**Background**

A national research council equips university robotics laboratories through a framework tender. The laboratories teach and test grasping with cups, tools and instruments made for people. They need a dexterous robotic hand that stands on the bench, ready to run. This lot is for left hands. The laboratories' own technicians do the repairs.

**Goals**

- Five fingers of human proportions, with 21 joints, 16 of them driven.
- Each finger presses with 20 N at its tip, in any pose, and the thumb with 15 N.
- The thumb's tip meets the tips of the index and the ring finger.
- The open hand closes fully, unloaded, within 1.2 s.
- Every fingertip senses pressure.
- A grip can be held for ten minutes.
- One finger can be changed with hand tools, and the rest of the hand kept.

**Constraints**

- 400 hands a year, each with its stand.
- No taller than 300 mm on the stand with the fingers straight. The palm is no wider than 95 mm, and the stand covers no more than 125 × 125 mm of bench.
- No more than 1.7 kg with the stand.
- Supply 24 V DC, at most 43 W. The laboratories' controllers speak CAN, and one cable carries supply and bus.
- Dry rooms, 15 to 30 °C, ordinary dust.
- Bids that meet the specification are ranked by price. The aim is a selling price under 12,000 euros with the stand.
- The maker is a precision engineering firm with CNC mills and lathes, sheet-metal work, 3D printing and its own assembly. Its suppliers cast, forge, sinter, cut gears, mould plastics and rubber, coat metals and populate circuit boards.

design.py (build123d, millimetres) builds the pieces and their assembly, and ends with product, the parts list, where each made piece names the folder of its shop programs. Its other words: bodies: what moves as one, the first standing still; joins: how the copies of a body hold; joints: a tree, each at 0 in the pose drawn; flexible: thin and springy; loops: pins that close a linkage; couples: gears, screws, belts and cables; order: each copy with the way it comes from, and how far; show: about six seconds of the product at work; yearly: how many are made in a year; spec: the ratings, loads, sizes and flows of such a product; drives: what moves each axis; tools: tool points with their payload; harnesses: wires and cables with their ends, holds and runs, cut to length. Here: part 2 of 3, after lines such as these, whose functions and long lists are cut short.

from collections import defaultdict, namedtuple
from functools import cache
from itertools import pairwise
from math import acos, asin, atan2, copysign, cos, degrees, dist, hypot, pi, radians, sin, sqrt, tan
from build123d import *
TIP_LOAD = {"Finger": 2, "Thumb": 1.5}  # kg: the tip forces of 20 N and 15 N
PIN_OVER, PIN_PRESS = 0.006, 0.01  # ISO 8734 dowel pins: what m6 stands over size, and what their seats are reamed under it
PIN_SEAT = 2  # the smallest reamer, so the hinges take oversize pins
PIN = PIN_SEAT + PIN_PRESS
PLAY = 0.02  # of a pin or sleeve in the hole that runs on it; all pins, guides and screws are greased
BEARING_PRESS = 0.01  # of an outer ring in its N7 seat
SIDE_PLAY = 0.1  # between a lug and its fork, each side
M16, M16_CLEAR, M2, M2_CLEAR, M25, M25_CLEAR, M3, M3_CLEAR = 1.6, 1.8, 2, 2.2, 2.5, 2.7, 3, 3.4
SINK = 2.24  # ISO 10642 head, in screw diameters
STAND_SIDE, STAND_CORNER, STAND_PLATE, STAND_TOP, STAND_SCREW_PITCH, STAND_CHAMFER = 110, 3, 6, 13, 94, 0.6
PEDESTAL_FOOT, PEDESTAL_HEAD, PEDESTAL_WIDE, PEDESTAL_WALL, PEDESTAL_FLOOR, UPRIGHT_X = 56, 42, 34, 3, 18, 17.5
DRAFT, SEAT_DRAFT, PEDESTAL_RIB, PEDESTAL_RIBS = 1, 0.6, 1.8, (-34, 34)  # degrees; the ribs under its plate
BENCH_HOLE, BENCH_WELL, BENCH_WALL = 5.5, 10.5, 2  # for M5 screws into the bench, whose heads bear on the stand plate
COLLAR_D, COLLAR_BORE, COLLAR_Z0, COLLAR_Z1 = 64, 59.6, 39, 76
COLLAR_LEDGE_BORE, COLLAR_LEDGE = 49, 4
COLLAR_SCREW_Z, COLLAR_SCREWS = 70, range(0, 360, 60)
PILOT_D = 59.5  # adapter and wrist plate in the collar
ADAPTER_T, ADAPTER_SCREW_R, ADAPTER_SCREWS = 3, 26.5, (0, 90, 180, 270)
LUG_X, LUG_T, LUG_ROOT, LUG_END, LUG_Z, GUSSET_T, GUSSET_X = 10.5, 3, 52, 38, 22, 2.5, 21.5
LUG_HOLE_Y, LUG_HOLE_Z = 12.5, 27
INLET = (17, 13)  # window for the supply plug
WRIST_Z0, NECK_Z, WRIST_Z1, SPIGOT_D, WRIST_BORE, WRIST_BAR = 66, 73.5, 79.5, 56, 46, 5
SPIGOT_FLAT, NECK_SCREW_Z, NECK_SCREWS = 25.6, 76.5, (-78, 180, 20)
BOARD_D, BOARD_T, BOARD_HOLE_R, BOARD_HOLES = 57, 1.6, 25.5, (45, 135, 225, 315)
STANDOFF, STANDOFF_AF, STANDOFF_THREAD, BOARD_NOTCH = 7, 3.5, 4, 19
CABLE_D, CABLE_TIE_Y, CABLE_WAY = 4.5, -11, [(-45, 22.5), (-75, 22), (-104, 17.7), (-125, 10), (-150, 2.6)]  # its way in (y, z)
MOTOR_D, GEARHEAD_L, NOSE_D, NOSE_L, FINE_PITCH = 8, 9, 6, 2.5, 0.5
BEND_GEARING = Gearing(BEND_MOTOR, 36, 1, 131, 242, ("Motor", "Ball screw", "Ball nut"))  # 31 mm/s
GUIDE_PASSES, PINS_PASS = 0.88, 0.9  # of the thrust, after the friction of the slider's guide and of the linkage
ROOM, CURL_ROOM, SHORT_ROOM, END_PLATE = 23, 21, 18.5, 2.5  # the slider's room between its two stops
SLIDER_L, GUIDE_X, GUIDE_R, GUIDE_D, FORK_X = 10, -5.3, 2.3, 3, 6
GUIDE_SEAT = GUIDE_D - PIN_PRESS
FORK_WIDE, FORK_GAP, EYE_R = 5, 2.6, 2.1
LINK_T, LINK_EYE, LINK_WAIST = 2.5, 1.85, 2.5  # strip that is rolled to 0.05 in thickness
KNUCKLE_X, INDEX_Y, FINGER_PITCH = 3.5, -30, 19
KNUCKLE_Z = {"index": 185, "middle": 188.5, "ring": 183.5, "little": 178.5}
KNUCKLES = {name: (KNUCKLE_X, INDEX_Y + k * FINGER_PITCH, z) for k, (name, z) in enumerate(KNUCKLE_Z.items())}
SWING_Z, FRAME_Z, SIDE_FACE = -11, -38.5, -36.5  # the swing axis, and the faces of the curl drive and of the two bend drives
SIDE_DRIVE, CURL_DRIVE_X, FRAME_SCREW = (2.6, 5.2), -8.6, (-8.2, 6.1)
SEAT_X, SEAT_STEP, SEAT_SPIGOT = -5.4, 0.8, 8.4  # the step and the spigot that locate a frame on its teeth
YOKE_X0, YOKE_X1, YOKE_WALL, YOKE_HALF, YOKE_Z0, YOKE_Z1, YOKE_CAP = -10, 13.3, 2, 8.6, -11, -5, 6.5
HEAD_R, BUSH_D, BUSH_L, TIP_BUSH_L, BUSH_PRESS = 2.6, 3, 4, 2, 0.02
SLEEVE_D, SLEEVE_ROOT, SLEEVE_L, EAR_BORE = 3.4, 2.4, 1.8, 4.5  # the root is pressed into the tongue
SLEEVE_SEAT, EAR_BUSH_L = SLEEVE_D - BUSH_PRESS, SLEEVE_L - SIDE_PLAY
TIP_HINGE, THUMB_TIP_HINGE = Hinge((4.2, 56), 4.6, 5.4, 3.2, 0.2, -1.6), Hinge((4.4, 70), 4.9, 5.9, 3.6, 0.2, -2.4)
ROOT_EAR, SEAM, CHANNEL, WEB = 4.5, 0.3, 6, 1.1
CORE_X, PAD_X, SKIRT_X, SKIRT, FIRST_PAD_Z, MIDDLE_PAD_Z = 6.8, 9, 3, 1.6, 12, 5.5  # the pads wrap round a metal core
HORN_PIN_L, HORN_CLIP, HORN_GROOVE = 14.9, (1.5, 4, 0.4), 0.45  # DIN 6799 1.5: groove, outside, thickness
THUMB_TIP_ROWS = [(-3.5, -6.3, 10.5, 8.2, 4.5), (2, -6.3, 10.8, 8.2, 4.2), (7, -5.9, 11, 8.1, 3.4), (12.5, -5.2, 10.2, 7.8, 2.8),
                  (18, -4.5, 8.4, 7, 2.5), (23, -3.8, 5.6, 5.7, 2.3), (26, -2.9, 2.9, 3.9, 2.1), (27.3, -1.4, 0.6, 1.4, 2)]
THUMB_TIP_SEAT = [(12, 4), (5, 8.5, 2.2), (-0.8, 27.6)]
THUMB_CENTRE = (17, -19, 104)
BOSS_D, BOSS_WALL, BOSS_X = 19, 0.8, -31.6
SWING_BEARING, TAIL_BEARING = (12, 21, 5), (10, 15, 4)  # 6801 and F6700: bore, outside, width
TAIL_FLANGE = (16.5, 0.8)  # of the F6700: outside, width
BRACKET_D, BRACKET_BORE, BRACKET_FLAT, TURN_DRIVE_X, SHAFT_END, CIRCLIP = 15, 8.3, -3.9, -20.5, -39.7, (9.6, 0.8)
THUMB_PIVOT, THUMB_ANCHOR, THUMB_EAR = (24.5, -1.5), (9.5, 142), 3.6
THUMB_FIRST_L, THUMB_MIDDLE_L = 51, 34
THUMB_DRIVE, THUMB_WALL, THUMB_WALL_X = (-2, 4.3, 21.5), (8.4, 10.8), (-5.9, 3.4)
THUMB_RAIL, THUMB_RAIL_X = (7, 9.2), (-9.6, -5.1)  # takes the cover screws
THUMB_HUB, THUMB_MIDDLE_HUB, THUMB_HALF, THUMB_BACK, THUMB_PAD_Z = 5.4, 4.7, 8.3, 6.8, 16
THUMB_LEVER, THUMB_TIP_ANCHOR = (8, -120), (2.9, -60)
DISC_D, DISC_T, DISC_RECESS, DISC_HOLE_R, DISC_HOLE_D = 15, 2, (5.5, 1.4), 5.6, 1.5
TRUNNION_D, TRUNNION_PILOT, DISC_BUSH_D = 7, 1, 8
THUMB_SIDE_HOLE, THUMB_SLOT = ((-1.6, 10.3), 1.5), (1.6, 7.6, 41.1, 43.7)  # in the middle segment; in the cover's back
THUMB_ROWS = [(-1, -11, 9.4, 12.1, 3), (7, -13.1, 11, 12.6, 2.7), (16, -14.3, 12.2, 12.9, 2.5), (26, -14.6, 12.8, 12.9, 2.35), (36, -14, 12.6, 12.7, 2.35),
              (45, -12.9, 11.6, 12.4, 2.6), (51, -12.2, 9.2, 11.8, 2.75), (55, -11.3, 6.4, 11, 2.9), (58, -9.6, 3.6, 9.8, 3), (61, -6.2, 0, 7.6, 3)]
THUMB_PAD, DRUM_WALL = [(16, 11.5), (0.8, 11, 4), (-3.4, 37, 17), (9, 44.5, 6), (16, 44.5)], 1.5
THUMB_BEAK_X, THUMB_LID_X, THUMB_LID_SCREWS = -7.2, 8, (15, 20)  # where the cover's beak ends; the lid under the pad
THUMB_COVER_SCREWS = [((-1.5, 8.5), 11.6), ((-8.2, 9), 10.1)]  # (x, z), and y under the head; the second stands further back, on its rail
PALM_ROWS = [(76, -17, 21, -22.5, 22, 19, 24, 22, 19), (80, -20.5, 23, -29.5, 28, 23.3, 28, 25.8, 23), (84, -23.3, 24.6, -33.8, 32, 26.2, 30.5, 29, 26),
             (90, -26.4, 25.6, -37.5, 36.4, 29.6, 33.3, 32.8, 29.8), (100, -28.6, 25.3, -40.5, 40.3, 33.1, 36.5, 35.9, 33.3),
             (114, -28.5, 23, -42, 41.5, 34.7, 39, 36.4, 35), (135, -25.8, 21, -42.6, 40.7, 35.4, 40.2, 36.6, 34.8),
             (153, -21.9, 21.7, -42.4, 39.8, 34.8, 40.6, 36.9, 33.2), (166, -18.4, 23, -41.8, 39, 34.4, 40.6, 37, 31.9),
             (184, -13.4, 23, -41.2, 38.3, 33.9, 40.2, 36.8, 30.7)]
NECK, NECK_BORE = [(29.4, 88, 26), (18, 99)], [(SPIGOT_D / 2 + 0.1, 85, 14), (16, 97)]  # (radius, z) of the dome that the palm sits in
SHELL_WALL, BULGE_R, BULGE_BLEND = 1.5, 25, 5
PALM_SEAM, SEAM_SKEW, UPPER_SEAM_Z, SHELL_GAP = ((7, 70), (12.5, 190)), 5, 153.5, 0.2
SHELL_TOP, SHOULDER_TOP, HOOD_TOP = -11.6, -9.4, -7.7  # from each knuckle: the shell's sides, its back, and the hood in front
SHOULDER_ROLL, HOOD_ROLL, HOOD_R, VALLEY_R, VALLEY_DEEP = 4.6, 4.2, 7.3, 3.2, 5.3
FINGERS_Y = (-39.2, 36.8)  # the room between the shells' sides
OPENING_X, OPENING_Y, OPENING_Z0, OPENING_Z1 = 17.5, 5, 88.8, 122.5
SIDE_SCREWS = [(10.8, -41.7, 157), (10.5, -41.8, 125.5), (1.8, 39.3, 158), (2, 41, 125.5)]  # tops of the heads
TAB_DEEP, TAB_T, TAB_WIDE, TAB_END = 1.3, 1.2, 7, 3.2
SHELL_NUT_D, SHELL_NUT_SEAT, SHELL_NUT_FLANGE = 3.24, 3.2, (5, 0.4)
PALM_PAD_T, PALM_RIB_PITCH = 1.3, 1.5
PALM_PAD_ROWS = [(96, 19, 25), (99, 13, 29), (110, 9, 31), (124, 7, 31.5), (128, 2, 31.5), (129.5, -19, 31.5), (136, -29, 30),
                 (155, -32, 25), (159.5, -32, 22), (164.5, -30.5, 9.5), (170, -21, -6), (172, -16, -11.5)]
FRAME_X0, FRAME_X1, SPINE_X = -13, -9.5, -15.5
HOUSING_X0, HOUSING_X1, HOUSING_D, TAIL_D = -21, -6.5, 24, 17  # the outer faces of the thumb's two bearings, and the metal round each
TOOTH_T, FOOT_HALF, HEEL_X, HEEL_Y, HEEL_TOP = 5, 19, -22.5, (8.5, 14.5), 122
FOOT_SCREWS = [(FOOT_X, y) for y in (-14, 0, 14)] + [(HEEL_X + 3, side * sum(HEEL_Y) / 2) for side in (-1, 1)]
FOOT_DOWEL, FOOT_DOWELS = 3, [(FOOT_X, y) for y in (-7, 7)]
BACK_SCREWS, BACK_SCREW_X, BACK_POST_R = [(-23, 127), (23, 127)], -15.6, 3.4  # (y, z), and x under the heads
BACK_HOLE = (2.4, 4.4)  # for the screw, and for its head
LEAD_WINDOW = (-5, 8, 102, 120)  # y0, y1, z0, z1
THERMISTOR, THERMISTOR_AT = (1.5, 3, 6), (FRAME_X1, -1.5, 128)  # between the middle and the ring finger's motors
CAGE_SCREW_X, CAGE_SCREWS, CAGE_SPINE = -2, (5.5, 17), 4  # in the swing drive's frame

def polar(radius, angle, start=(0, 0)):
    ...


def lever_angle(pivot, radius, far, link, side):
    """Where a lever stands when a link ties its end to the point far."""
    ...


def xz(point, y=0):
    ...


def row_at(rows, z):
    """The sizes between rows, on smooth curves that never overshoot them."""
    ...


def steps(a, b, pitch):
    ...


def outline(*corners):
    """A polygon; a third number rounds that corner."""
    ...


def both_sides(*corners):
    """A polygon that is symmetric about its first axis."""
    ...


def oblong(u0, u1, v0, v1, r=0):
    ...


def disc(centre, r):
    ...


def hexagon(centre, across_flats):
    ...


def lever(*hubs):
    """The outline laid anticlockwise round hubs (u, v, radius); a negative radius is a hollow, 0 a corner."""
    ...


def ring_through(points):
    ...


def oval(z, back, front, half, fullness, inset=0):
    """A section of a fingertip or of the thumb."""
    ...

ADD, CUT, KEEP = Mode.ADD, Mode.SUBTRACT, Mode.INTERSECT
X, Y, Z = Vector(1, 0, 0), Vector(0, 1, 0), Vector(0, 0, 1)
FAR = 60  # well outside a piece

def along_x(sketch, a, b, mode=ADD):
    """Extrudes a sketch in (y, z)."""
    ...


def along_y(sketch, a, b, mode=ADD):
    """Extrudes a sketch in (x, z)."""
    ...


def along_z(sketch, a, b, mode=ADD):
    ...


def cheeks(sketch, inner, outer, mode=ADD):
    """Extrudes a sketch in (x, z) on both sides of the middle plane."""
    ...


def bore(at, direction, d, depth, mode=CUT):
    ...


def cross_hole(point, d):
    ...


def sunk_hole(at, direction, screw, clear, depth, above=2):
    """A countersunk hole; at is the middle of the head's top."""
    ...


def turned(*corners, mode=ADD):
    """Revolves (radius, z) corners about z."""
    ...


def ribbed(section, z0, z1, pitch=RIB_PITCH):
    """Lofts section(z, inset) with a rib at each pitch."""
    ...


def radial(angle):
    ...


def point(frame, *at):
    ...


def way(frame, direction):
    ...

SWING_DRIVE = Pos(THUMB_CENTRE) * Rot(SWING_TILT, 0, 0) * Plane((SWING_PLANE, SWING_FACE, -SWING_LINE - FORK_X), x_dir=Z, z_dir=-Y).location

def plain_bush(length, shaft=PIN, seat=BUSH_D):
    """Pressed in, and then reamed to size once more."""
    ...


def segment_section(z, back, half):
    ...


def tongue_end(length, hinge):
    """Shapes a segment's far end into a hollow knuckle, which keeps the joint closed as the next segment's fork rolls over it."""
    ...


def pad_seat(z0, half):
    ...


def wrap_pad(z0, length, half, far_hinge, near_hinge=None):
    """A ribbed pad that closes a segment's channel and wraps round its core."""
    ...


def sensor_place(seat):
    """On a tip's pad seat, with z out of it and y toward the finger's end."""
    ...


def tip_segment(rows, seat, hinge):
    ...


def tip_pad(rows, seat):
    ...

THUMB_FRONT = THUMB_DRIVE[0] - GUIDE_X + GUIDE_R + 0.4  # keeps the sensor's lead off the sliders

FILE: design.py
def make_thumb_frame():
    """The thumb's first segment: two side walls, and the two plates between which its sliders run."""
    x, y, face = THUMB_DRIVE
    (inner, outer), (x0, x1) = THUMB_WALL, THUMB_WALL_X
    roof, anchor = face + NOSE_L + SHORT_ROOM, polar(*THUMB_TIP_ANCHOR, (0, THUMB_FIRST_L))
    with BuildPart() as frame:
        cheeks(lever((0, 0, x1), (0, THUMB_FIRST_L, x1), (x0, roof + END_PLATE, 0), (x0, 8, 0)), inner, outer)
        cheeks(disc((0, THUMB_FIRST_L), THUMB_HUB), inner, outer)
        cheeks(oblong(*THUMB_RAIL_X, THUMB_COVER_SCREWS[1][0][1] - 1.8, face + NOSE_L), *THUMB_RAIL)
        along_y(oblong(x0, THUMB_FRONT, face, face + NOSE_L), -inner, inner)
        along_x(lever((0, THUMB_LID_SCREWS[0], 2), (2, face, 0), (-2, face, 0)), x + MOTOR_D / 2 + 0.2, THUMB_FRONT)
        along_y(oblong(x - 1.5, THUMB_FRONT, roof, roof + 2), -inner, inner)
        cheeks(lever((x - 1.5, roof + 1, 0), (2, roof + 1, 0), (*anchor, LINK_EYE)), FORK_GAP / 2, FORK_WIDE / 2)
        for side in (-1, 1):
            bore((x, side * y, face), Z, NOSE_D, NOSE_L)  # M6 x 0.5
            bore((x - GUIDE_X, side * y, face), Z, GUIDE_SEAT, NOSE_L + SHORT_ROOM + END_PLATE)
        along_y(disc(anchor, PIN_SEAT / 2), -FORK_WIDE, FORK_WIDE, CUT)
        cheeks(disc((0, THUMB_FIRST_L), DISC_BUSH_D / 2), inner, FAR, CUT)  # bored from each side, as the anchor stands between
        cross_hole((0, 0), SLEEVE_SEAT)
        for spot, _ in THUMB_COVER_SCREWS:
            cross_hole(spot, M16)
        for z in THUMB_LID_SCREWS:
            bore((THUMB_FRONT, 0, z), -X, M2, 5)
    return frame.part


def thumb_lid_screw(z):
    return Vector(THUMB_LID_X, 0, z)


@cache
def thumb_skin(inset=0):
    return Solid.make_loft([oval(*row, inset).outer_wire() for row in THUMB_ROWS])


def thumb_shell(mode):
    """Cuts or keeps the part of the thumb's skin that lies in front of its frame's walls."""
    add(thumb_skin())
    along_y(outline((-17, 12.4), (-7.3, 1, 3), (16, 14.6), (16, 46.5), (0, 47.5), (THUMB_BEAK_X, THUMB_FIRST_L), (THUMB_BEAK_X, 70), (-17, 70)), -FAR, FAR, KEEP)
    cross_hole((0, THUMB_FIRST_L), DISC_D + 0.6)
    cross_hole((0, 0), 2 * THUMB_EAR + 1)
    along_y(oblong(THUMB_WALL_X[1], FAR, -FAR, 2 * FAR), -FAR, FAR, mode)


def make_thumb_cover():
    """A trough that goes over the thumb frame from the back; its beak closes over the middle segment's lever."""
    wall, rail, step = THUMB_WALL[1] + SIDE_PLAY, THUMB_RAIL[1] + SIDE_PLAY, THUMB_WALL_X[0] - 0.2
    groove = both_sides((0, 8.1), (-THUMB_LEVER[0] - EYE_R - 0.4, 8.1, 2.1))
    with BuildPart() as cover:
        thumb_shell(CUT)
        along_x(oblong(-wall, wall, -FAR, THUMB_FIRST_L), step, FAR, CUT)
        along_x(oblong(-rail, rail, -FAR, 28, 3.1), THUMB_RAIL_X[0] - 0.2, FAR, CUT)
        along_x(oblong(-6, 6, -FAR, 24, 3.1), -11.6, FAR, CUT)  # for the base link
        along_z(groove, -FAR, THUMB_FIRST_L, CUT)
        revolve(Plane.XY.offset(THUMB_FIRST_L) * groove, Axis((0, 0, THUMB_FIRST_L), Y), 90, mode=CUT)
        for side in (-1, 1):
            along_x(oblong(*sorted(side * y for y in THUMB_SLOT[:2]), *THUMB_SLOT[2:], 1.28), -FAR, step, CUT)
        for spot, seat in THUMB_COVER_SCREWS:
            cross_hole(spot, M16_CLEAR)
            cheeks(disc(spot, 1.7), seat, FAR, CUT)
    return cover.part


def make_thumb_lid():
    """Carries the pad over the drives; it lies on the frame's walls and is screwed to its spur."""
    with BuildPart() as lid:
        thumb_shell(KEEP)
        along_z(oblong(0, THUMB_FRONT + 0.3, -THUMB_WALL[0], THUMB_WALL[0]), 0, FAR, CUT)
        along_z(oblong(0, THUMB_LID_X, -6.6, 6.6), 0, FAR, CUT)  # for the sensor's lead
        along_x(lever(*((0, z, 3.5) for z in THUMB_LID_SCREWS)), THUMB_FRONT, THUMB_LID_X)
        along_x(lever(*((0, z, 2.6) for z in THUMB_LID_SCREWS)), THUMB_LID_X, FAR, CUT)
        for z in THUMB_LID_SCREWS:
            sunk_hole(thumb_lid_screw(z), -X, M2, M2_CLEAR, 6)
    return lid.part


def make_thumb_first_pad():
    with BuildPart() as pad:
        ribbed(lambda z, inset: oval(z, *row_at(THUMB_ROWS, z), inset - 1.1), THUMB_PAD[0][1] - 0.3, THUMB_PAD[-1][1] + 0.3)
        along_y(outline(*THUMB_PAD), -FAR, FAR, KEEP)
        add(thumb_skin(-0.05), mode=CUT)
    return pad.part


def make_thumb_middle_segment():
    pin, wall = polar(*THUMB_LEVER), THUMB_DRIVE[1] + FORK_GAP / 2
    with BuildPart() as segment:
        loft([segment_section(4, THUMB_BACK, THUMB_HALF), segment_section(THUMB_MIDDLE_L, THUMB_BACK - 0.5, THUMB_HALF)])
        along_y(outline((-FAR, 7), (-4, 7), (-4, 0), (THUMB_MIDDLE_HUB, 0), (THUMB_MIDDLE_HUB, 6), (CORE_X, 12), (CORE_X, FAR), (-FAR, FAR)), -FAR, FAR, KEEP)
        along_y(lever((0, 0, THUMB_MIDDLE_HUB), (THUMB_MIDDLE_HUB, 6, 0), (-3, 6, 0), (*pin, EYE_R)), -THUMB_HALF, THUMB_HALF)
        tongue_end(THUMB_MIDDLE_L, THUMB_TIP_HINGE)
        pad_seat(THUMB_PAD_Z, THUMB_HALF)
        along_x(oblong(-wall, wall, -FAR, 7, 1.6), -FAR, -4, CUT)  # for the curl link
        along_x(oblong(-wall, wall, -FAR, -3.5, 1.6), -FAR, FAR, CUT)
        cheeks(oblong(-FAR, -THUMB_MIDDLE_HUB - 0.3, -FAR, 5), 7, FAR, CUT)  # under the cover's beak
        along_x(oblong(-CHANNEL / 2, CHANNEL / 2, -FAR, THUMB_MIDDLE_L - 1.3, 2.6), -5.1, FAR, CUT)
        cheeks(disc((0, 0), (TRUNNION_D + PLAY) / 2), THUMB_HALF - TRUNNION_PILOT, FAR, CUT)  # pilots, whose play lets the two discs line up
        cross_hole((0, 0), M25)
        cross_hole(*THUMB_SIDE_HOLE)
        cross_hole(pin, PIN_SEAT)
        cross_hole((0, THUMB_MIDDLE_L), PIN_SEAT)
    return segment.part


def make_thumb_middle_pad():
    return wrap_pad(THUMB_PAD_Z, THUMB_MIDDLE_L, THUMB_HALF, THUMB_TIP_HINGE)


def make_thumb_tip():
    return tip_segment(THUMB_TIP_ROWS, THUMB_TIP_SEAT, THUMB_TIP_HINGE)


def make_thumb_tip_pad():
    return tip_pad(THUMB_TIP_ROWS, THUMB_TIP_SEAT)


TRUNNION_L, DISC_BUSH_L = THUMB_WALL[1] + SIDE_PLAY - THUMB_HALF + TRUNNION_PILOT, THUMB_WALL[1] - THUMB_WALL[0] + SIDE_PLAY


def make_disc_bush():
    return plain_bush(DISC_BUSH_L, TRUNNION_D - PLAY, DISC_BUSH_D)


def make_pivot_disc():
    """Its trunnion runs in the thumb frame's bush, and is let into the middle segment and screwed to it."""
    r = (TRUNNION_D - PLAY) / 2
    with BuildPart() as pivot:
        turned((0, -TRUNNION_L), (r - 0.3, -TRUNNION_L), (r, 0.3 - TRUNNION_L), (r, 0), (DISC_D / 2, 0), (DISC_D / 2, DISC_T - 0.8), (DISC_D / 2 - 0.8, DISC_T), (0, DISC_T))
        with Locations((0, 0, DISC_T)):
            CounterBoreHole(M25_CLEAR / 2, DISC_RECESS[0] / 2, DISC_RECESS[1])
        with Locations((DISC_HOLE_R, 0)):
            Hole(DISC_HOLE_D / 2)  # for a pin spanner
    return pivot.part


# ======== Palm
def palm_ring(z, inset=0, count=6):
    """Points round the palm at height z: a curve inscribed in the row's octagon, swelling round the thumb's drum."""
    def sizes(at):
        return [abs(v) for v in row_at(PALM_ROWS, at)]

    back, front, thumb, little, *corner = (v - inset * hypot(1, (b - a) / 2) for v, a, b in zip(sizes(z), sizes(z - 1), sizes(z + 1)))
    bt, ft, fl, bl = (v * sqrt(2) for v in corner)
    octagon = [Vector(*p, z) for p in ((-back, bl - back), (-back, back - bt), (thumb - bt, -thumb), (ft - thumb, -thumb),
                                       (front, front - ft), (front, fl - front), (fl - little, little), (little - bl, little))]
    hub, points = Vector(6, -10, z), []
    for k in range(8):
        a, b, c = octagon[k - 1], octagon[k], octagon[(k + 1) % 8]
        for t in (n / count for n in range(count)):
            ray = (a + b) * ((1 - t) ** 2 / 2) + b * (2 * t * (1 - t)) + (b + c) * (t * t / 2) - hub
            plain, (u, v, _) = ray.length, ray.normalized()
            low, high = plain, plain + BULGE_R
            for _ in range(24):
                r = (low + high) / 2
                off_palm, off_ball = r - plain, dist((hub.X + u * r, hub.Y + v * r, z), THUMB_CENTRE) - BULGE_R + inset
                blend = max(BULGE_BLEND - abs(off_palm - off_ball), 0) ** 2 / (4 * BULGE_BLEND)
                low, high = (r, high) if min(off_palm, off_ball) < blend else (low, r)
            points.append(hub + Vector(u, v) * low)
    return points


@cache
def palm_skin(inset=0):
    return Solid.make_loft([ring_through(palm_ring(z, inset)).outer_wire() for z in steps(PALM_ROWS[0][0], PALM_ROWS[-1][0], 3)])


def neck(corners, foot, mode=ADD):
    turned((0, foot), (corners[0][0], foot), *corners, (0, corners[-1][1]), mode=mode)


def below_shoulder(drop=0):
    """In (y, z): all that lies under the back shell's top, which follows the knuckles."""
    tops = [Vector(y, z + SHOULDER_TOP - drop) for _, y, z in KNUCKLES.values()]
    line = Edge.make_spline([tops[0] - (FINGER_PITCH, 2), *tops, tops[-1] + (FINGER_PITCH, -2)])
    return Face(Wire([line, *Wire.make_polygon([line @ 1, (FAR, 0), (-FAR, 0), line @ 0], close=False).edges()]))


def below_hoods():
    """In (y, z): all that lies under the four hoods and the valleys between them."""
    hoods = [(y, z + HOOD_TOP - HOOD_R, HOOD_R) for _, y, z in reversed(KNUCKLES.values())]
    valleys = [((a[0] + b[0]) / 2 + (b[1] - a[1]) / 6, (a[1] + b[1]) / 2 + HOOD_R - VALLEY_DEEP + VALLEY_R, -VALLEY_R) for a, b in pairwise(hoods)]
    little, index = ((y + side * FINGER_PITCH, z - 4, 0) for (y, z, _), side in ((hoods[0], 1), (hoods[-1], -1)))
    return lever((-FAR, 0, 0), (FAR, 0, 0), little, *(hub for pair in zip(hoods, [*valleys, index]) for hub in pair))


def rolled(top, x0, x1, radius, inset=0):
    """The palm from x0 to x1 and up to the outline top, where its edge is rolled over."""
    with BuildPart(mode=Mode.PRIVATE) as palm:
        add(palm_skin(inset))
        along_x(top, x0, x1, KEEP)
        skin = palm.faces().filter_by(GeomType.BSPLINE)[0]
        fillet([edge for edge in skin.edges() if min((edge @ 0).Z, (edge @ 1).Z) > UPPER_SEAM_Z], radius - inset)
    return palm.part


def palm_side(gap, mode):
    """Cuts or keeps all that lies in front of the seam between the shells."""
    (x0, z0), (x1, z1) = PALM_SEAM
    extrude(Rot(0, 0, SEAM_SKEW) * (Plane.XZ * outline((x0 + gap, z0), (FAR, z0), (FAR, z1), (x1 + gap, z1))), FAR, both=True, mode=mode)


def palm_hollow(inside, side):
    """The room in the back shell (side -1) or the palm shell. It is nowhere wider than at the seam, so that a mill reaches all of it."""
    (x0, z0), (x1, z1) = PALM_SEAM
    seam = Plane(Rot(0, 0, SEAM_SKEW) * Plane((x0, 0, z0), z_dir=(z1 - z0, 0, x0 - x1)).location)
    with BuildPart(mode=Mode.PRIVATE) as mouth:
        neck([(r - 0.2, *rest) for r, *rest in NECK_BORE], WRIST_Z0)
        cheeks(oblong(-FAR, FAR, 0, 2 * FAR), SPIGOT_FLAT + 0.1, FAR, CUT)
        add(palm_skin(SHELL_WALL + 0.2))
        split(bisect_by=seam)
    with BuildPart(mode=Mode.PRIVATE) as hollow:
        neck(NECK_BORE, NECK_Z - 1)
        cheeks(oblong(-FAR, FAR, 0, 2 * FAR), SPIGOT_FLAT + 0.2, FAR, CUT)
        add(inside)
        extrude(Pos(X * -side * 10) * mouth.faces().filter_by(seam)[0], FAR, dir=X * side, mode=KEEP)
    return hollow.part


def neck_screw(angle):
    return radial(angle) * (NECK[0][0] - 0.1) + Z * NECK_SCREW_Z, -radial(angle)


def inside_shell(features):
    """Adds what lies of them inside the palm's skin."""
    add(features.part & palm_skin(SHELL_WALL / 2))


def side_tabs(screws):
    """Tongues that reach behind the back shell; a side screw clamps each between that shell and the flange of its nut."""
    for x, y, z in screws:
        inward = -copysign(1, y)
        outer, inner = y + inward * TAB_DEEP, y + inward * (TAB_DEEP + TAB_T)
        with BuildPart() as tab:
            along_y(oblong(x - TAB_END, x + 14, z - TAB_WIDE / 2, z + TAB_WIDE / 2, 2), *sorted((outer, inner)))
        inside_shell(tab)
        bore((x, outer, z), Y * inward, SHELL_NUT_SEAT, TAB_T)
        bore((x, inner, z), Y * inward, SHELL_NUT_FLANGE[0] + 0.3, 1)


def blend_in(builder, spot, r, radius):
    """Rounds the foot of the cylinder that was just added or cut along x."""
    fillet([edge for edge in builder.edges() if edge.geom_type == GeomType.BSPLINE
            and all(abs(dist(tuple(edge @ t)[1:], spot) - r) < PLAY for t in (0.2, 0.5, 0.8))], radius)


def make_back_shell():
    """Its boss covers the thumb's tail bearing and the end of the rotation motor."""
    centre, yoke_back, (index, little) = THUMB_CENTRE[1:], KNUCKLE_X + YOKE_X0 - 0.5, FINGERS_Y
    with BuildPart() as hollow:
        add(palm_hollow(rolled(below_shoulder(SHELL_WALL), -FAR, 16, SHOULDER_ROLL, SHELL_WALL), -1))
        for spot in BACK_SCREWS:  # leaves the posts that stand on the palm frame
            along_x(disc(spot, BACK_POST_R), -FAR, FRAME_X0, CUT)
            blend_in(hollow, spot, BACK_POST_R, SHOULDER_ROLL - SHELL_WALL)
        along_x(disc(centre, BOSS_D / 2 - BOSS_WALL), BOSS_X + BOSS_WALL, 0)
    with BuildPart() as shell:
        add(rolled(below_shoulder(), -FAR, 16, SHOULDER_ROLL))
        along_x(disc(centre, BOSS_D / 2), BOSS_X, 0)
        blend_in(shell, centre, BOSS_D / 2, 2.1)
        fillet(shell.edges().sort_by(Axis.X)[0], 0.8)
        neck(NECK, NECK_Z)
        palm_side(-SHELL_GAP / 2, CUT)
        add(hollow.part, mode=CUT)
        for name, y0, y1 in (("index", -FAR, 0), ("little", 0, FAR)):
            along_y(oblong(yoke_back, FAR, KNUCKLE_Z[name] + SHELL_TOP, 4 * FAR, 2.6), y0, y1, CUT)
        along_z(outline((yoke_back, index, 3.2), (FAR, index), (FAR, little + 0.4), (yoke_back, little + 0.4, 6.2)), 135, 200, CUT)
        for x, y, z in SIDE_SCREWS:
            inward = -copysign(1, y)
            along_x(oblong(*sorted((y + inward * TAB_DEEP, y + inward * 8)), z - TAB_WIDE, z + TAB_WIDE, 2.6), x - TAB_END - 0.3, FAR, CUT)
            sunk_hole((x, y, z), Y * inward, M2, M2_CLEAR, 4)
        for spot in BACK_SCREWS:
            along_x(disc(spot, BACK_HOLE[0] / 2), -FAR, 0, CUT)
            along_x(disc(spot, BACK_HOLE[1] / 2), -FAR, BACK_SCREW_X, CUT)
        for angle in NECK_SCREWS[:2]:
            sunk_hole(*neck_screw(angle), M2, M2_CLEAR, 5, above=8)
    return shell.part


def make_palm_shell():
    with BuildPart() as shell:
        add(palm_skin())
        neck(NECK, NECK_Z)
        palm_side(SHELL_GAP / 2, KEEP)
        along_z(disc((0, 0), FAR), UPPER_SEAM_Z - SHELL_GAP, 200, CUT)
        add(palm_hollow(palm_skin(SHELL_WALL), 1), mode=CUT)
        side_tabs(SIDE_SCREWS[1::2])
        sunk_hole(*neck_screw(NECK_SCREWS[2]), M2, M2_CLEAR, 4)
        with BuildPart(mode=CUT):
            along_y(oblong(OPENING_X, 2 * FAR, OPENING_Z0, OPENING_Z1, 8), -FAR, FAR)
            along_x(oblong(-2 * FAR, OPENING_Y, OPENING_Z0, OPENING_Z1, 10), 0, FAR, KEEP)
    return shell.part


def make_upper_palm_shell():
    """Its four hoods stand in front of the yokes, over their swing pins."""
    floor, (index, little) = KNUCKLE_X + YOKE_X1 + 0.4, FINGERS_Y
    with BuildPart() as shell:
        add(rolled(below_hoods(), 5, FAR, HOOD_ROLL))
        palm_side(SHELL_GAP / 2, KEEP)
        along_z(disc((0, 0), FAR), 0, UPPER_SEAM_Z + SHELL_GAP, CUT)
        along_z(outline((0, index), (floor, index, 3.8), (floor, little, 5.8), (0, little)), 0, 200, CUT)
        side_tabs(SIDE_SCREWS[::2])
    return shell.part


def palm_pad_section(z, y0, y1, inner, outer):
    """A strip from y0 to y1 that lies from inner to outer in front of the palm."""
    front = [(p.Y, p.X) for p in palm_ring(z, count=12)[44:78]]
    line = [Vector(row_at(front, y)[0], y, z) for y in steps(y0, y1, (y1 - y0) / 18)]
    under, over = ([p + X * lift for p in line] for lift in (inner, outer))
    curves = [Edge.make_spline(points, parameters=list(range(len(line)))) for points in (under, over[::-1])]
    return Face(Wire([curves[0], Edge.make_line(under[-1], over[-1]), curves[1], Edge.make_line(over[0], under[0])]))


def make_palm_pad():
    with BuildPart() as pad:
        ribbed(lambda z, inset: palm_pad_section(z, *row_at(PALM_PAD_ROWS, z), 0.05, PALM_PAD_T - inset), PALM_PAD_ROWS[0][0], PALM_PAD_ROWS[-1][0], PALM_RIB_PITCH)
    return pad.part


def make_palm_frame():
    """Stands on the wrist plate with its foot and two heels; the finger frames sit on its teeth, the thumb's bearings in its housing."""
    centre, flange_t = THUMB_CENTRE[1:], TAIL_FLANGE[1]
    seats = [(y, z + FRAME_Z + SEAT_STEP) for _, y, z in KNUCKLES.values()]
    edges = [seats[0][0] - 8, *((a[0] + b[0]) / 2 for a, b in zip(seats, seats[1:])), seats[-1][0] + 8]
    top = [(y, z) for (_, z), y0, y1 in zip(seats, edges, edges[1:]) for y in (y0, y1)]
    tip, slot = KNUCKLE_X + SEAT_X - PLAY, SEAT_SPIGOT / 2
    with BuildPart() as frame:
        along_x(outline((-FOOT_HALF, WRIST_Z1), (FOOT_HALF, WRIST_Z1), (FOOT_HALF, 86, 8), (28, 102, 10), (28, 124, 6), (edges[-1], seats[-1][1] - TOOTH_T - 2, 3), *top[::-1],
                        (edges[0], seats[0][1] - TOOTH_T - 2, 3), (-31.5, 132, 6), (-31.5, 99, 10), (-FOOT_HALF, 87, 8)), FRAME_X0, FRAME_X1)
        along_x(outline((-FOOT_HALF, WRIST_Z1), (FOOT_HALF, WRIST_Z1), (FOOT_HALF, 137, 4), (-FOOT_HALF, 137, 4)), SPINE_X, FRAME_X0)
        cheeks(outline((SPINE_X, WRIST_Z1), (SPINE_X, HEEL_TOP), (HOUSING_X0 + flange_t, centre[1] + TAIL_D / 2), (HOUSING_X0 + flange_t, centre[1] - TAIL_D / 2),
                       (HEEL_X, WRIST_Z1 + 3), (HEEL_X, WRIST_Z1)), *HEEL_Y)
        along_z(both_sides((0, FAR), (HOUSING_X0 + flange_t, FAR), (HOUSING_X0 + flange_t, HEEL_Y[1]), (HEEL_X, HEEL_Y[1] - 3)), 0, 200, KEEP)  # clears the shell's neck
        along_x(disc(centre, HOUSING_D / 2), FRAME_X0, HOUSING_X1)
        along_x(lever((*centre, TAIL_D / 2), (-HEEL_Y[0], centre[1] - TAIL_D / 2, 0), (-HEEL_Y[0], centre[1] + TAIL_D / 2, 0)), HOUSING_X0 + flange_t, FRAME_X0)
        for (y, z), y0, y1 in zip(seats, edges, edges[1:]):
            along_x(oblong(y0, y1, z - TOOTH_T, z), FRAME_X1, tip)
        for y, z in seats:
            along_z(Pos(0, y) * both_sides((0, slot + 2), (tip, slot + 2), (tip, slot, 1.6), (KNUCKLE_X + CURL_DRIVE_X - slot, slot, MOTOR_D / 2)), 120, 200, CUT)
            for side in (-1, 1):
                bore((KNUCKLE_X + FRAME_SCREW[0], y + side * FRAME_SCREW[1], z), -Z, M2_CLEAR, TOOTH_T)
        for y, side in ((edges[0], -1), (edges[-1], 1)):  # clears the shell's corners
            along_z(outline((FRAME_X0 - 1, y - side * 6.8), (FRAME_X0 + 6.8, y + side), (FRAME_X0 - 1, y + side)), 120, 200, CUT)
        along_x(oblong(*LEAD_WINDOW, 3.5), -FAR, FAR, CUT)
        along_x(disc(centre, (SWING_BEARING[1] - BEARING_PRESS) / 2), HOUSING_X1 - SWING_BEARING[2], FAR, CUT)
        along_x(disc(centre, SWING_BEARING[1] / 2 - 1), HOUSING_X1 - SWING_BEARING[2] - 0.4, FAR, CUT)  # so that the shoulder touches the outer ring only
        along_x(disc(centre, (TAIL_BEARING[1] - BEARING_PRESS) / 2), -FAR, FAR, CUT)
        for spot in FOOT_SCREWS:
            bore((*spot, WRIST_Z1), Z, M3, 6.8)
        for spot in FOOT_DOWELS:
            bore((*spot, WRIST_Z1), Z, FOOT_DOWEL - PIN_PRESS, 4.8)
        for z in CAGE_SCREWS:
            along_x(disc(tuple(point(SWING_DRIVE, CAGE_SCREW_X, 0, z))[1:], M2 / 2), SPINE_X, FRAME_X1, CUT)
        for spot in BACK_SCREWS:
            along_x(disc(spot, M2 / 2), -FAR, FAR, CUT)
    return frame.part


def make_thermistor():
    with BuildPart() as bead:
        Box(*THERMISTOR, align=(Align.MIN, Align.CENTER, Align.MIN))
    return bead.part


# ======== Wrist and stand
def make_collar():
    r, inner, ledge = COLLAR_D / 2, COLLAR_BORE / 2, COLLAR_Z0 + ADAPTER_T
    with BuildPart() as collar:
        turned((inner + 0.3, COLLAR_Z0), (r, COLLAR_Z0, 1.2), (r, COLLAR_Z1 - 0.6), (r - 0.6, COLLAR_Z1), (inner + 0.3, COLLAR_Z1), (inner, COLLAR_Z1 - 0.3),
               (inner, ledge + COLLAR_LEDGE), (COLLAR_LEDGE_BORE / 2, ledge + COLLAR_LEDGE), (COLLAR_LEDGE_BORE / 2, ledge), (inner, ledge), (inner, COLLAR_Z0 + 0.3))
        for angle in COLLAR_SCREWS:
            sunk_hole(radial(angle) * (r - 0.2) + Z * COLLAR_SCREW_Z, -radial(angle), M2, M2_CLEAR, 4)
        for angle in ADAPTER_SCREWS:
            bore(radial(angle) * ADAPTER_SCREW_R + Z * ledge, Z, M2, COLLAR_LEDGE)
    return collar.part


def make_wrist_plate():
    r, spigot, inner = PILOT_D / 2, SPIGOT_D / 2, WRIST_BORE / 2
    with BuildPart() as plate:
        turned((0, WRIST_Z1 - WRIST_BAR), (inner, WRIST_Z1 - WRIST_BAR), (inner, WRIST_Z0), (r - 0.5, WRIST_Z0), (r, WRIST_Z0 + 0.5), (r, NECK_Z), (spigot, NECK_Z),
               (spigot, WRIST_Z1 - 0.5), (spigot - 0.5, WRIST_Z1), (0, WRIST_Z1))
        with BuildSketch() as window:  # for the leads in front of the palm frame's foot
            Circle(inner - 0.5)
            split(bisect_by=Plane.YZ.offset(FRAME_X1 + 0.5))
            fillet(window.vertices(), 2.6)
        extrude(amount=2 * FAR, mode=CUT)
        along_z(oblong(HEEL_X + 0.4, SPINE_X - 0.3, 0.5 - HEEL_Y[0], HEEL_Y[0] - 0.5, 3), 0, 2 * FAR, CUT)  # and for those between its heels
        cheeks(oblong(-FAR, FAR, NECK_Z, 2 * FAR), SPIGOT_FLAT, FAR, CUT)  # the back shell slides on over these flats
        for spot in FOOT_SCREWS:
            bore((*spot, WRIST_Z1), -Z, M3_CLEAR, WRIST_BAR)
            bore((*spot, WRIST_Z1 - WRIST_BAR), -Z, 6.4, FAR)
        for spot in FOOT_DOWELS:
            bore((*spot, WRIST_Z1), -Z, FOOT_DOWEL + PLAY, WRIST_BAR)
        for angle in BOARD_HOLES:
            bore(radial(angle) * BOARD_HOLE_R + Z * WRIST_Z0, Z, M2, STANDOFF_THREAD + 2)
        for angle, z in [*((a, COLLAR_SCREW_Z) for a in COLLAR_SCREWS), *((a, NECK_SCREW_Z) for a in NECK_SCREWS)]:
            bore(radial(angle) * r + Z * z, -radial(angle), M2, r - inner + 1.5)
    return plate.part


def round_board(notched):
    with BuildPart() as board:
        with BuildSketch():
            Circle(BOARD_D / 2)
            with Locations(*[radial(angle) * BOARD_HOLE_R for angle in BOARD_HOLES]):
                Circle(M2_CLEAR / 2, mode=CUT)
            if notched:  # for the loop of wires between the boards
                add(oblong(BOARD_NOTCH, FAR, -10, 10, 1), mode=CUT)
        extrude(amount=BOARD_T)
    return board.part


def make_driver_board():
    return round_board(False)


def make_power_board():
    return round_board(True)


def make_wrist_adapter():
    gusset = PEDESTAL_WIDE / 2 + 0.3
    with BuildPart() as adapter:
        along_z(disc((0, 0), PILOT_D / 2), COLLAR_Z0, COLLAR_Z0 + ADAPTER_T)
        chamfer(adapter.edges().sort_by(Axis.Z)[-1], 0.5)
        for x in (LUG_X, -LUG_X - LUG_T):
            along_x(outline((-LUG_ROOT / 2, COLLAR_Z0), (-LUG_END / 2, LUG_Z, 2), (LUG_END / 2, LUG_Z, 2), (LUG_ROOT / 2, COLLAR_Z0)), x, x + LUG_T)
        for side in (-1, 1):
            cheeks(outline((side * (LUG_X + LUG_T), LUG_Z + 3), (side * GUSSET_X, COLLAR_Z0), (side * (LUG_X + LUG_T), COLLAR_Z0)), gusset, gusset + GUSSET_T)
            bore((-FAR, side * LUG_HOLE_Y, LUG_HOLE_Z), X, M3, 2 * FAR)
        along_z(oblong(-INLET[0] / 2, INLET[0] / 2, -INLET[1] / 2, INLET[1] / 2, 3.5), 0, FAR, CUT)
        for angle in ADAPTER_SCREWS:
            sunk_hole(radial(angle) * ADAPTER_SCREW_R + Z * (COLLAR_Z0 + 0.1), Z, M2, M2_CLEAR, ADAPTER_T)
    return adapter.part


STAND_SCREWS = [(x * STAND_SCREW_PITCH / 2, y * STAND_SCREW_PITCH / 2) for x in (-1, 1) for y in (-1, 1)]
BENCH_SCREWS = [(x, y) for x in PEDESTAL_RIBS for y in PEDESTAL_RIBS]  # where the ribs cross


def drafted(sketch, z0, z1, mode=ADD, draft=DRAFT):
    """Extrudes a sketch in (x, y), which narrows from z0 to z1."""
    face = Plane.XY.offset(z0) * sketch
    extrude(face if face.normal_at().Z * (z1 - z0) > 0 else -face, abs(z1 - z0), taper=draft, mode=mode)

def pedestal_core():
    """The room between the ribs under the pedestal, which leaves it an even wall."""
    inside, half, slot, ceiling = STAND_SIDE / 2 - PEDESTAL_WALL, PEDESTAL_WIDE / 2, LUG_X + LUG_T, STAND_TOP - PEDESTAL_WALL
    with BuildPart(mode=Mode.PRIVATE) as core:
        drafted(oblong(-inside, inside, -inside, inside, 1), STAND_PLATE, ceiling)
        drafted(oblong(-slot, slot, PEDESTAL_WALL - half, half - PEDESTAL_WALL, 1), ceiling, PEDESTAL_FLOOR - PEDESTAL_WALL)
        for at in PEDESTAL_RIBS:
            drafted(oblong(at - PEDESTAL_RIB / 2, at + PEDESTAL_RIB / 2, -FAR, FAR), ceiling, STAND_PLATE, CUT)
            drafted(oblong(-FAR, FAR, at - PEDESTAL_RIB / 2, at + PEDESTAL_RIB / 2), ceiling, STAND_PLATE, CUT)
        for y in (half - PEDESTAL_WALL, PEDESTAL_WALL - half - PEDESTAL_RIB):  # under the uprights' ribs
            drafted(oblong(-FAR, FAR, y, y + PEDESTAL_RIB), ceiling, STAND_PLATE, CUT)
        for spot in STAND_SCREWS:
            drafted(disc(spot, 4), ceiling, STAND_PLATE, CUT)
        for spot in BENCH_SCREWS:
            drafted(disc(spot, BENCH_WELL / 2 + BENCH_WALL), ceiling, STAND_PLATE, CUT)
    return core.part


def make_pedestal(drilled=True):
    foot, head, half, slot, side, top = PEDESTAL_FOOT / 2, PEDESTAL_HEAD / 2, PEDESTAL_WIDE / 2, LUG_X + LUG_T, STAND_SIDE / 2, COLLAR_Z0 - 0.3
    lean = (top - PEDESTAL_FLOOR) * tan(radians(SEAT_DRAFT))
    with BuildPart() as pedestal:
        drafted(oblong(-FAR, FAR, -half, half), STAND_TOP, top)
        along_y(outline((-foot, STAND_TOP), (foot, STAND_TOP), (head, top), (slot + lean, top), (slot, PEDESTAL_FLOOR, 1),
                        (-slot, PEDESTAL_FLOOR, 1), (-slot - lean, top), (-head, top)), -FAR, FAR, KEEP)
        drafted(both_sides((slot - 1, half - 3.2), (slot + 3.2, half + 1), (-slot - 3.2, half + 1), (1 - slot, half - 3.2)), top, LUG_Z, CUT)  # clears the adapter's inside corners
        for x in (UPRIGHT_X, -UPRIGHT_X - FAR):
            drafted(oblong(x, x + FAR, PEDESTAL_WALL - half, half - PEDESTAL_WALL), top, STAND_TOP, CUT)
        drafted(oblong(-side, side, -side, side, STAND_CORNER), STAND_PLATE, STAND_TOP)
        chamfer(pedestal.faces().filter_by(Plane.XY).group_by(Axis.Z)[1].sort_by(SortBy.AREA)[-1].outer_wire().edges(), 0.5)
        add(pedestal_core(), mode=CUT)
        for x in (-4, 2.2):  # for the cable tie
            drafted(oblong(x, x + 1.8, CABLE_TIE_Y - 1.6, CABLE_TIE_Y + 1.6), PEDESTAL_FLOOR, STAND_TOP, CUT)
        for y in (-LUG_HOLE_Y, LUG_HOLE_Y) if drilled else ():
            sunk_hole((-UPRIGHT_X, y, LUG_HOLE_Z), X, M3, M3_CLEAR, 8, above=10)
        for spot in STAND_SCREWS:
            sunk_hole((*spot, STAND_TOP - 0.5), -Z, M3, M3_CLEAR, FAR)
        for spot in BENCH_SCREWS:
            drafted(disc(spot, BENCH_WELL / 2), STAND_TOP, STAND_PLATE, CUT)
    return pedestal.part


def make_stand_plate():
    with BuildPart() as plate:
        with BuildSketch():
            RectangleRounded(STAND_SIDE, STAND_SIDE, STAND_CORNER)
        extrude(amount=STAND_PLATE)
        chamfer(plate.edges().filter_by(Plane.XY), STAND_CHAMFER)
        with Locations(*STAND_SCREWS):
            Hole(M3 / 2)
        with Locations(*BENCH_SCREWS):
            Hole(BENCH_HOLE / 2)
    return plate.part


# ======== Standard parts
def make_pin(d, length):
    with BuildPart() as pin:
        Cylinder((d + PIN_OVER) / 2, length, align=(Align.CENTER, Align.CENTER, Align.MIN))
        chamfer(pin.edges().filter_by(GeomType.CIRCLE), d / 10)
    return pin.part


def make_horn_pin():
    groove = SIDE_DRIVE[1] + FORK_GAP / 2
    with BuildPart() as pin:
        Cylinder((PIN + PIN_OVER) / 2, HORN_PIN_L)
        chamfer(pin.edges().filter_by(GeomType.CIRCLE), 0.1)
        for z in (groove, -groove - HORN_GROOVE):
            revolve(Plane.XZ * oblong(HORN_CLIP[0] / 2, PIN, z, z + HORN_GROOVE), Axis.Z, mode=CUT)
    return pin.part


def make_horn_clip():
    groove, outside, thick = HORN_CLIP
    with BuildPart() as clip:
        turned((groove / 2, 0), (outside / 2, 0), (outside / 2, thick), (groove / 2, thick))
        along_z(both_sides((outside / 2, 1.2), (0.5, 0.64), (0, 0.64)), 0, FAR, CUT)
    return clip.part


def screw_with_head(d, length, head, socket):
    """head: its outline from the shank to the top; socket: the key's size, or 0 for a cross recess."""
    top = head[-1][1]
    with BuildPart() as screw:
        turned((0, -length), (0.38 * d, -length), (d / 2, 0.12 * d - length), *head, (0, top))
        with BuildSketch(Plane.XY.offset(top)):
            if socket:
                RegularPolygon(socket / 2, 6, major_radius=False)
            else:
                Rectangle(d, d / 4)
                Rectangle(d / 4, d)
        extrude(amount=-0.4 * d, mode=CUT)
    return screw.part


def make_cap_screw(d, length):
    r, key = {M16: (1.5, 1.5), M2: (1.9, 1.5), M3: (2.75, 2.5)}[d]
    return screw_with_head(d, length, [(d / 2, 0), (r, 0), (r, 0.9 * d), (r - 0.07 * d, d)], key)


def make_sunk_screw(d, length):
    return screw_with_head(d, length, [(d / 2, d * (1 - SINK) / 2), (SINK * d / 2, 0)], {M2: 1.3, M3: 2}[d])


def make_pan_screw():
    return screw_with_head(M2, 4, [(1, 0), (2, 0), (2, 0.7), (1.7, 1.25), (1.2, 1.6)], 0)


def make_disc_screw():
    return screw_with_head(M25, 8, [(1.25, 0), (2.35, 0), (2.35, 0.2), (2.15, 0.55), (1.6, 1.1), (0.95, 1.4)], 1.5)


def make_bearing_ring(bearing, outer, flange=None):
    inside, outside, width = bearing
    wall = 0.17 * (outside - inside)
    r0, r1 = (outside / 2 - wall, outside / 2) if outer else (inside / 2, inside / 2 + wall)
    with BuildPart() as ring:
        turned((r0, 0), (r1, 0), (r1, width), (r0, width))
        if outer:  # with its balls and shields
            turned((inside / 2 + wall + PLAY, 0.3), (r0, 0.3), (r0, width - 0.3), (inside / 2 + wall + PLAY, width - 0.3))
        if flange:
            turned((r0, 0), (flange[0] / 2, 0), (flange[0] / 2, flange[1]), (r0, flange[1]))
    return ring.part


def make_circlip():
    with BuildPart() as clip:
        turned((CIRCLIP[0] / 2, 0), (CIRCLIP[0] / 2 + 1.1, 0), (CIRCLIP[0] / 2 + 1.1, CIRCLIP[1]), (CIRCLIP[0] / 2, CIRCLIP[1]))
        along_z(oblong(0, FAR, -0.8, 0.8), 0, FAR, CUT)
    return clip.part


def make_shell_nut():
    """z = 0 is under its flange."""
    flange, thick = SHELL_NUT_FLANGE
    with BuildPart() as nut:
        turned((M2 / 2, 0.1 - TAB_T), (SHELL_NUT_D / 2, 0.1 - TAB_T), (SHELL_NUT_D / 2, 0), (flange / 2, 0), (flange / 2, thick), (M2 / 2, thick))
    return nut.part


def make_standoff():
    with BuildPart() as post:
        along_z(hexagon((0, 0), STANDOFF_AF), 0, STANDOFF)
        bore((0, 0, 0), -Z, M2, STANDOFF_THREAD, ADD)
        bore(Z * STANDOFF, -Z, M2, STANDOFF_THREAD + 1)
    return post.part


# ======== Where each copy stands, how it is joined and moves, and when it goes in
PLACES, BODIES = defaultdict(list), defaultdict(list, palm=[])
JOINS, JOINTS, LOOPS, COUPLES, DRIVES, TOOLS, ORDER = [], [], [], [], [], [], []
LEADS = {}  # name: (copy, frame) of each sensor, and of each motor at its tail
FRAMES = {}  # body: frame
Drive = namedtuple("Drive", "body slider motor screw gearing fork aside steps")
HERE = Location()


def put(piece, place, body):
    PLACES[piece].append(place)
    BODIES[body].append(copy := f"{piece}-{len(PLACES[piece])}")
    return copy


def copy_of(piece, body):
    return next(copy for copy in BODIES[body] if copy.startswith(piece))


def step(copies, direction, travel=45):
    return {"put": [copies] if isinstance(copies, str) else copies, "from": direction, "travel": travel}


def aimed(at, direction):
    return Plane(at, z_dir=direction).location


def fit(steps, piece, place, body, direction, *joins, travel=45):
    """Puts a copy in from the given direction; joins are (other copy, kind)."""
    copy = put(piece, place, body)
    JOINS.extend([copy, other, kind] for other, kind in joins)
    steps.append(step(copy, direction, travel))
    return copy


def screw_in(steps, piece, at, outward, body):
    return fit(steps, piece, aimed(at, outward), body, outward, travel=12)


def pin_in(steps, length, middle, outward, body, *pressed_in, d=PIN):
    return fit(steps, f"Pin {d:.2g}x{length}", aimed(middle - outward * (length / 2), outward), body, outward, *((copy, "press") for copy in pressed_in), travel=length + 20)


def bushed(steps, piece, centre, axis, outer, body, seat):
    """Presses a bush into the copy seat from each side, until its tail stands at outer from the centre."""
    for out in (axis, -axis):
        fit(steps, piece, aimed(centre + out * outer, -out), body, out, (seat, "press"), travel=10)


def ear_bushes(steps, frame, tongue, body, fork):
    """They stand proud inside, and take the side thrust too."""
    bushed(steps, "Ear bush", frame.position, way(frame, Y), tongue + SIDE_PLAY / 2 + EAR_BUSH_L, body, fork)


def fit_bushed(steps, piece, place, body, direction):
    """Puts in a fork whose bushes are pressed in and reamed in line beforehand; gives the copy, and the steps that take those bushes."""
    aside = [{"put": [copy := put(piece, place, body)]}]
    steps += [{"group": body, "steps": aside}, step(f"@{body}", direction)]
    return copy, aside


def add_hinge(name, on, moves, at, axis, limits=None, now=0):
    JOINTS.append({"name": name, "type": "hinge", "on": on, "moves": moves, "at": at, "axis": axis} | ({"range": [v - now for v in limits]} if limits else {}))


def linked(name, on, a, to, b, axis):
    """The place of a flat link, hinged to one body at a and closing a loop on another at b."""
    add_hinge(name, on, name, a, axis)
    LOOPS.append({"between": [name, to], "at": b, "axis": axis})
    return Plane(a, x_dir=axis.cross(b - a), z_dir=b - a).location


def sleeved_hinge(steps, frame, tongue, body, seat):
    for side in (-1, 1):
        out = way(frame, Y * side)
        fit(steps, "Pivot sleeve", aimed(point(frame, 0, side * tongue, 0), out), body, out, (seat, "press"), travel=10)
        screw_in(steps, "Pivot screw, thread lock", point(frame, 0, side * (tongue + SLEEVE_L), 0), out, body)


def bearing(piece, place, fixed, moving, housing, shaft):
    rings = [put(f"{piece} outer ring", place, fixed), put(f"{piece} inner ring", place, moving)]
    JOINS.extend([rings[0], housing, kind] for kind in ("press", "glue"))  # retaining compound
    JOINS.append([rings[1], shaft, "press"])  # a push fit against a shoulder
    return rings


def drive(name, frame, carrier, housing, target, link, gearing=BEND_GEARING, room=ROOM, guide=(0, 28), guide_from=-1):
    """A motor with its screw, nut, slider and guide pin (from, long); the slider stands where its link reaches target.
    The nut goes into the slider on its transport arbor, which the screw pushes out as the motor is turned in by its flats."""
    aim, axis, body = point(frame.inverse(), target), way(frame, Z), f"{name} slider"
    place = frame * Pos(0, 0, aim.Z - copysign(sqrt(link**2 - (aim.X - FORK_X) ** 2 - aim.Y**2), aim.Z))
    slider, motor, screw, nut = map(put, ("Slider", *gearing.pieces), (place, frame, frame, place), (body, carrier, f"{name} screw", body))
    JOINS.append([nut, slider, "glue"])  # epoxy
    JOINTS.append({"name": f"{name} stroke", "type": "slide", "on": carrier, "moves": body, "at": point(place, GUIDE_X, 0, 0), "axis": axis,
                   "range": [NOSE_L + end - point(frame.inverse(), place.position).Z for end in (SLIDER_L / 2, room - SLIDER_L / 2)]})
    add_hinge(f"{name} screw", carrier, f"{name} screw", frame.position, axis)
    COUPLES.append({"follows": f"{name} screw", "drive": f"{name} stroke", "ratio": -360 / gearing.lead, "between": [screw, nut], "unit": True})
    LEADS[name], steps, (start, length) = (motor, frame * Pos(0, 0, -GEARHEAD_L - gearing.motor.length)), [], guide
    pin_in(steps, length, point(frame, GUIDE_X, 0, start + length / 2), axis * guide_from, carrier, housing, d=GUIDE_D)
    return Drive(body, slider, motor, screw, gearing, point(place, FORK_X, 0, 0), [{"put": [slider]}, step(nut, way(frame, Y), 12)], steps + [step([motor, screw], -axis, 60)])


def drive_in(by, way_in):
    """The steps that bring a slider in with all that was put on it aside, and then its guide pin and motor."""
    return [{"group": by.body, "steps": by.aside}, {"put": [f"@{by.body}"], "path": way_in}, *by.steps]


def driven(joint, by, arm, speed, together=None):
    """arm: the slider's travel for a radian of the joint; speed: unloaded, the mean over the range."""
    rated, peak = (round(force * GUIDE_PASSES * PINS_PASS * arm / 1000, 2) for force in (by.gearing.rated, by.gearing.peak))
    DRIVES.append({"joint": joint, "by": [by.motor, by.screw], "rated": rated, "peak": peak, "speed": speed} | ({"with": together} if together else {}))


def ball_link(piece, name, by, to, top, lower_axis, upper_axis):
    """The rod from a slider's fork up to a knuckle, and its lower and upper ball."""
    body, along = f"{name} rod", top - by.fork
    JOINTS.append({"name": body, "type": "ball", "on": by.body, "moves": body, "at": by.fork, "axis": along.normalized()})
    LOOPS.append({"between": [body, to], "at": top, "axis": upper_axis, "type": "ball"})
    return [put(piece, Plane(by.fork, x_dir=lower_axis.cross(along), z_dir=along).location, body),
            *(put(f"{piece} ball", Plane(at, x_dir=axis.cross(along), z_dir=axis.cross(along).cross(axis)).location, owner)
              for at, axis, owner in ((by.fork, lower_axis, by.body), (top, upper_axis, to)))]


def end_joint(steps, name, kind, middle, length, curl, anchor, far_hinge, link, seat):
    """Adds the tip, which the cross link turns as the middle joint curls; gives the point where the link pulls it."""
    radius, angle = far_hinge.lever
    tip = middle * Pos(0, 0, length) * Rot(0, lever_angle((0, length), radius, polar(anchor[0], anchor[1] - curl), link, -1) - angle, 0)
    body, across, film = f"{name} tip", way(tip, Y), tip * sensor_place(seat)
    FRAMES[body], pull = tip, point(tip, xz(polar(radius, angle)))
    add_hinge(f"{name} end joint", f"{name} middle", body, tip.position, across)
    segment, aside = fit_bushed(steps, f"{kind} tip", tip, body, way(tip, Z))
    bushed(aside, "Tip bush", tip.position, across, far_hinge.tongue + SIDE_PLAY / 2 + TIP_BUSH_L, body, segment)
    for at, owner, piece in ((tip.position, f"{name} middle", f"{kind} middle segment"), (pull, body, segment)):
        pin_in(steps, 14 if kind == "Finger" else 16, at, across, owner, copy_of(piece, owner))
    LEADS[f"{name} touch"] = fit(steps, "Touch sensor", film, body, way(film, Z), (segment, "glue"), travel=8), film
    pad = fit(steps, f"{kind} tip pad", tip, body, way(film, Z), (segment, "glue"), travel=8)
    TOOLS.append({"on": pad, "at": point(film, 0, 0, 6), "payload_kg": TIP_LOAD[kind]})
    return pull
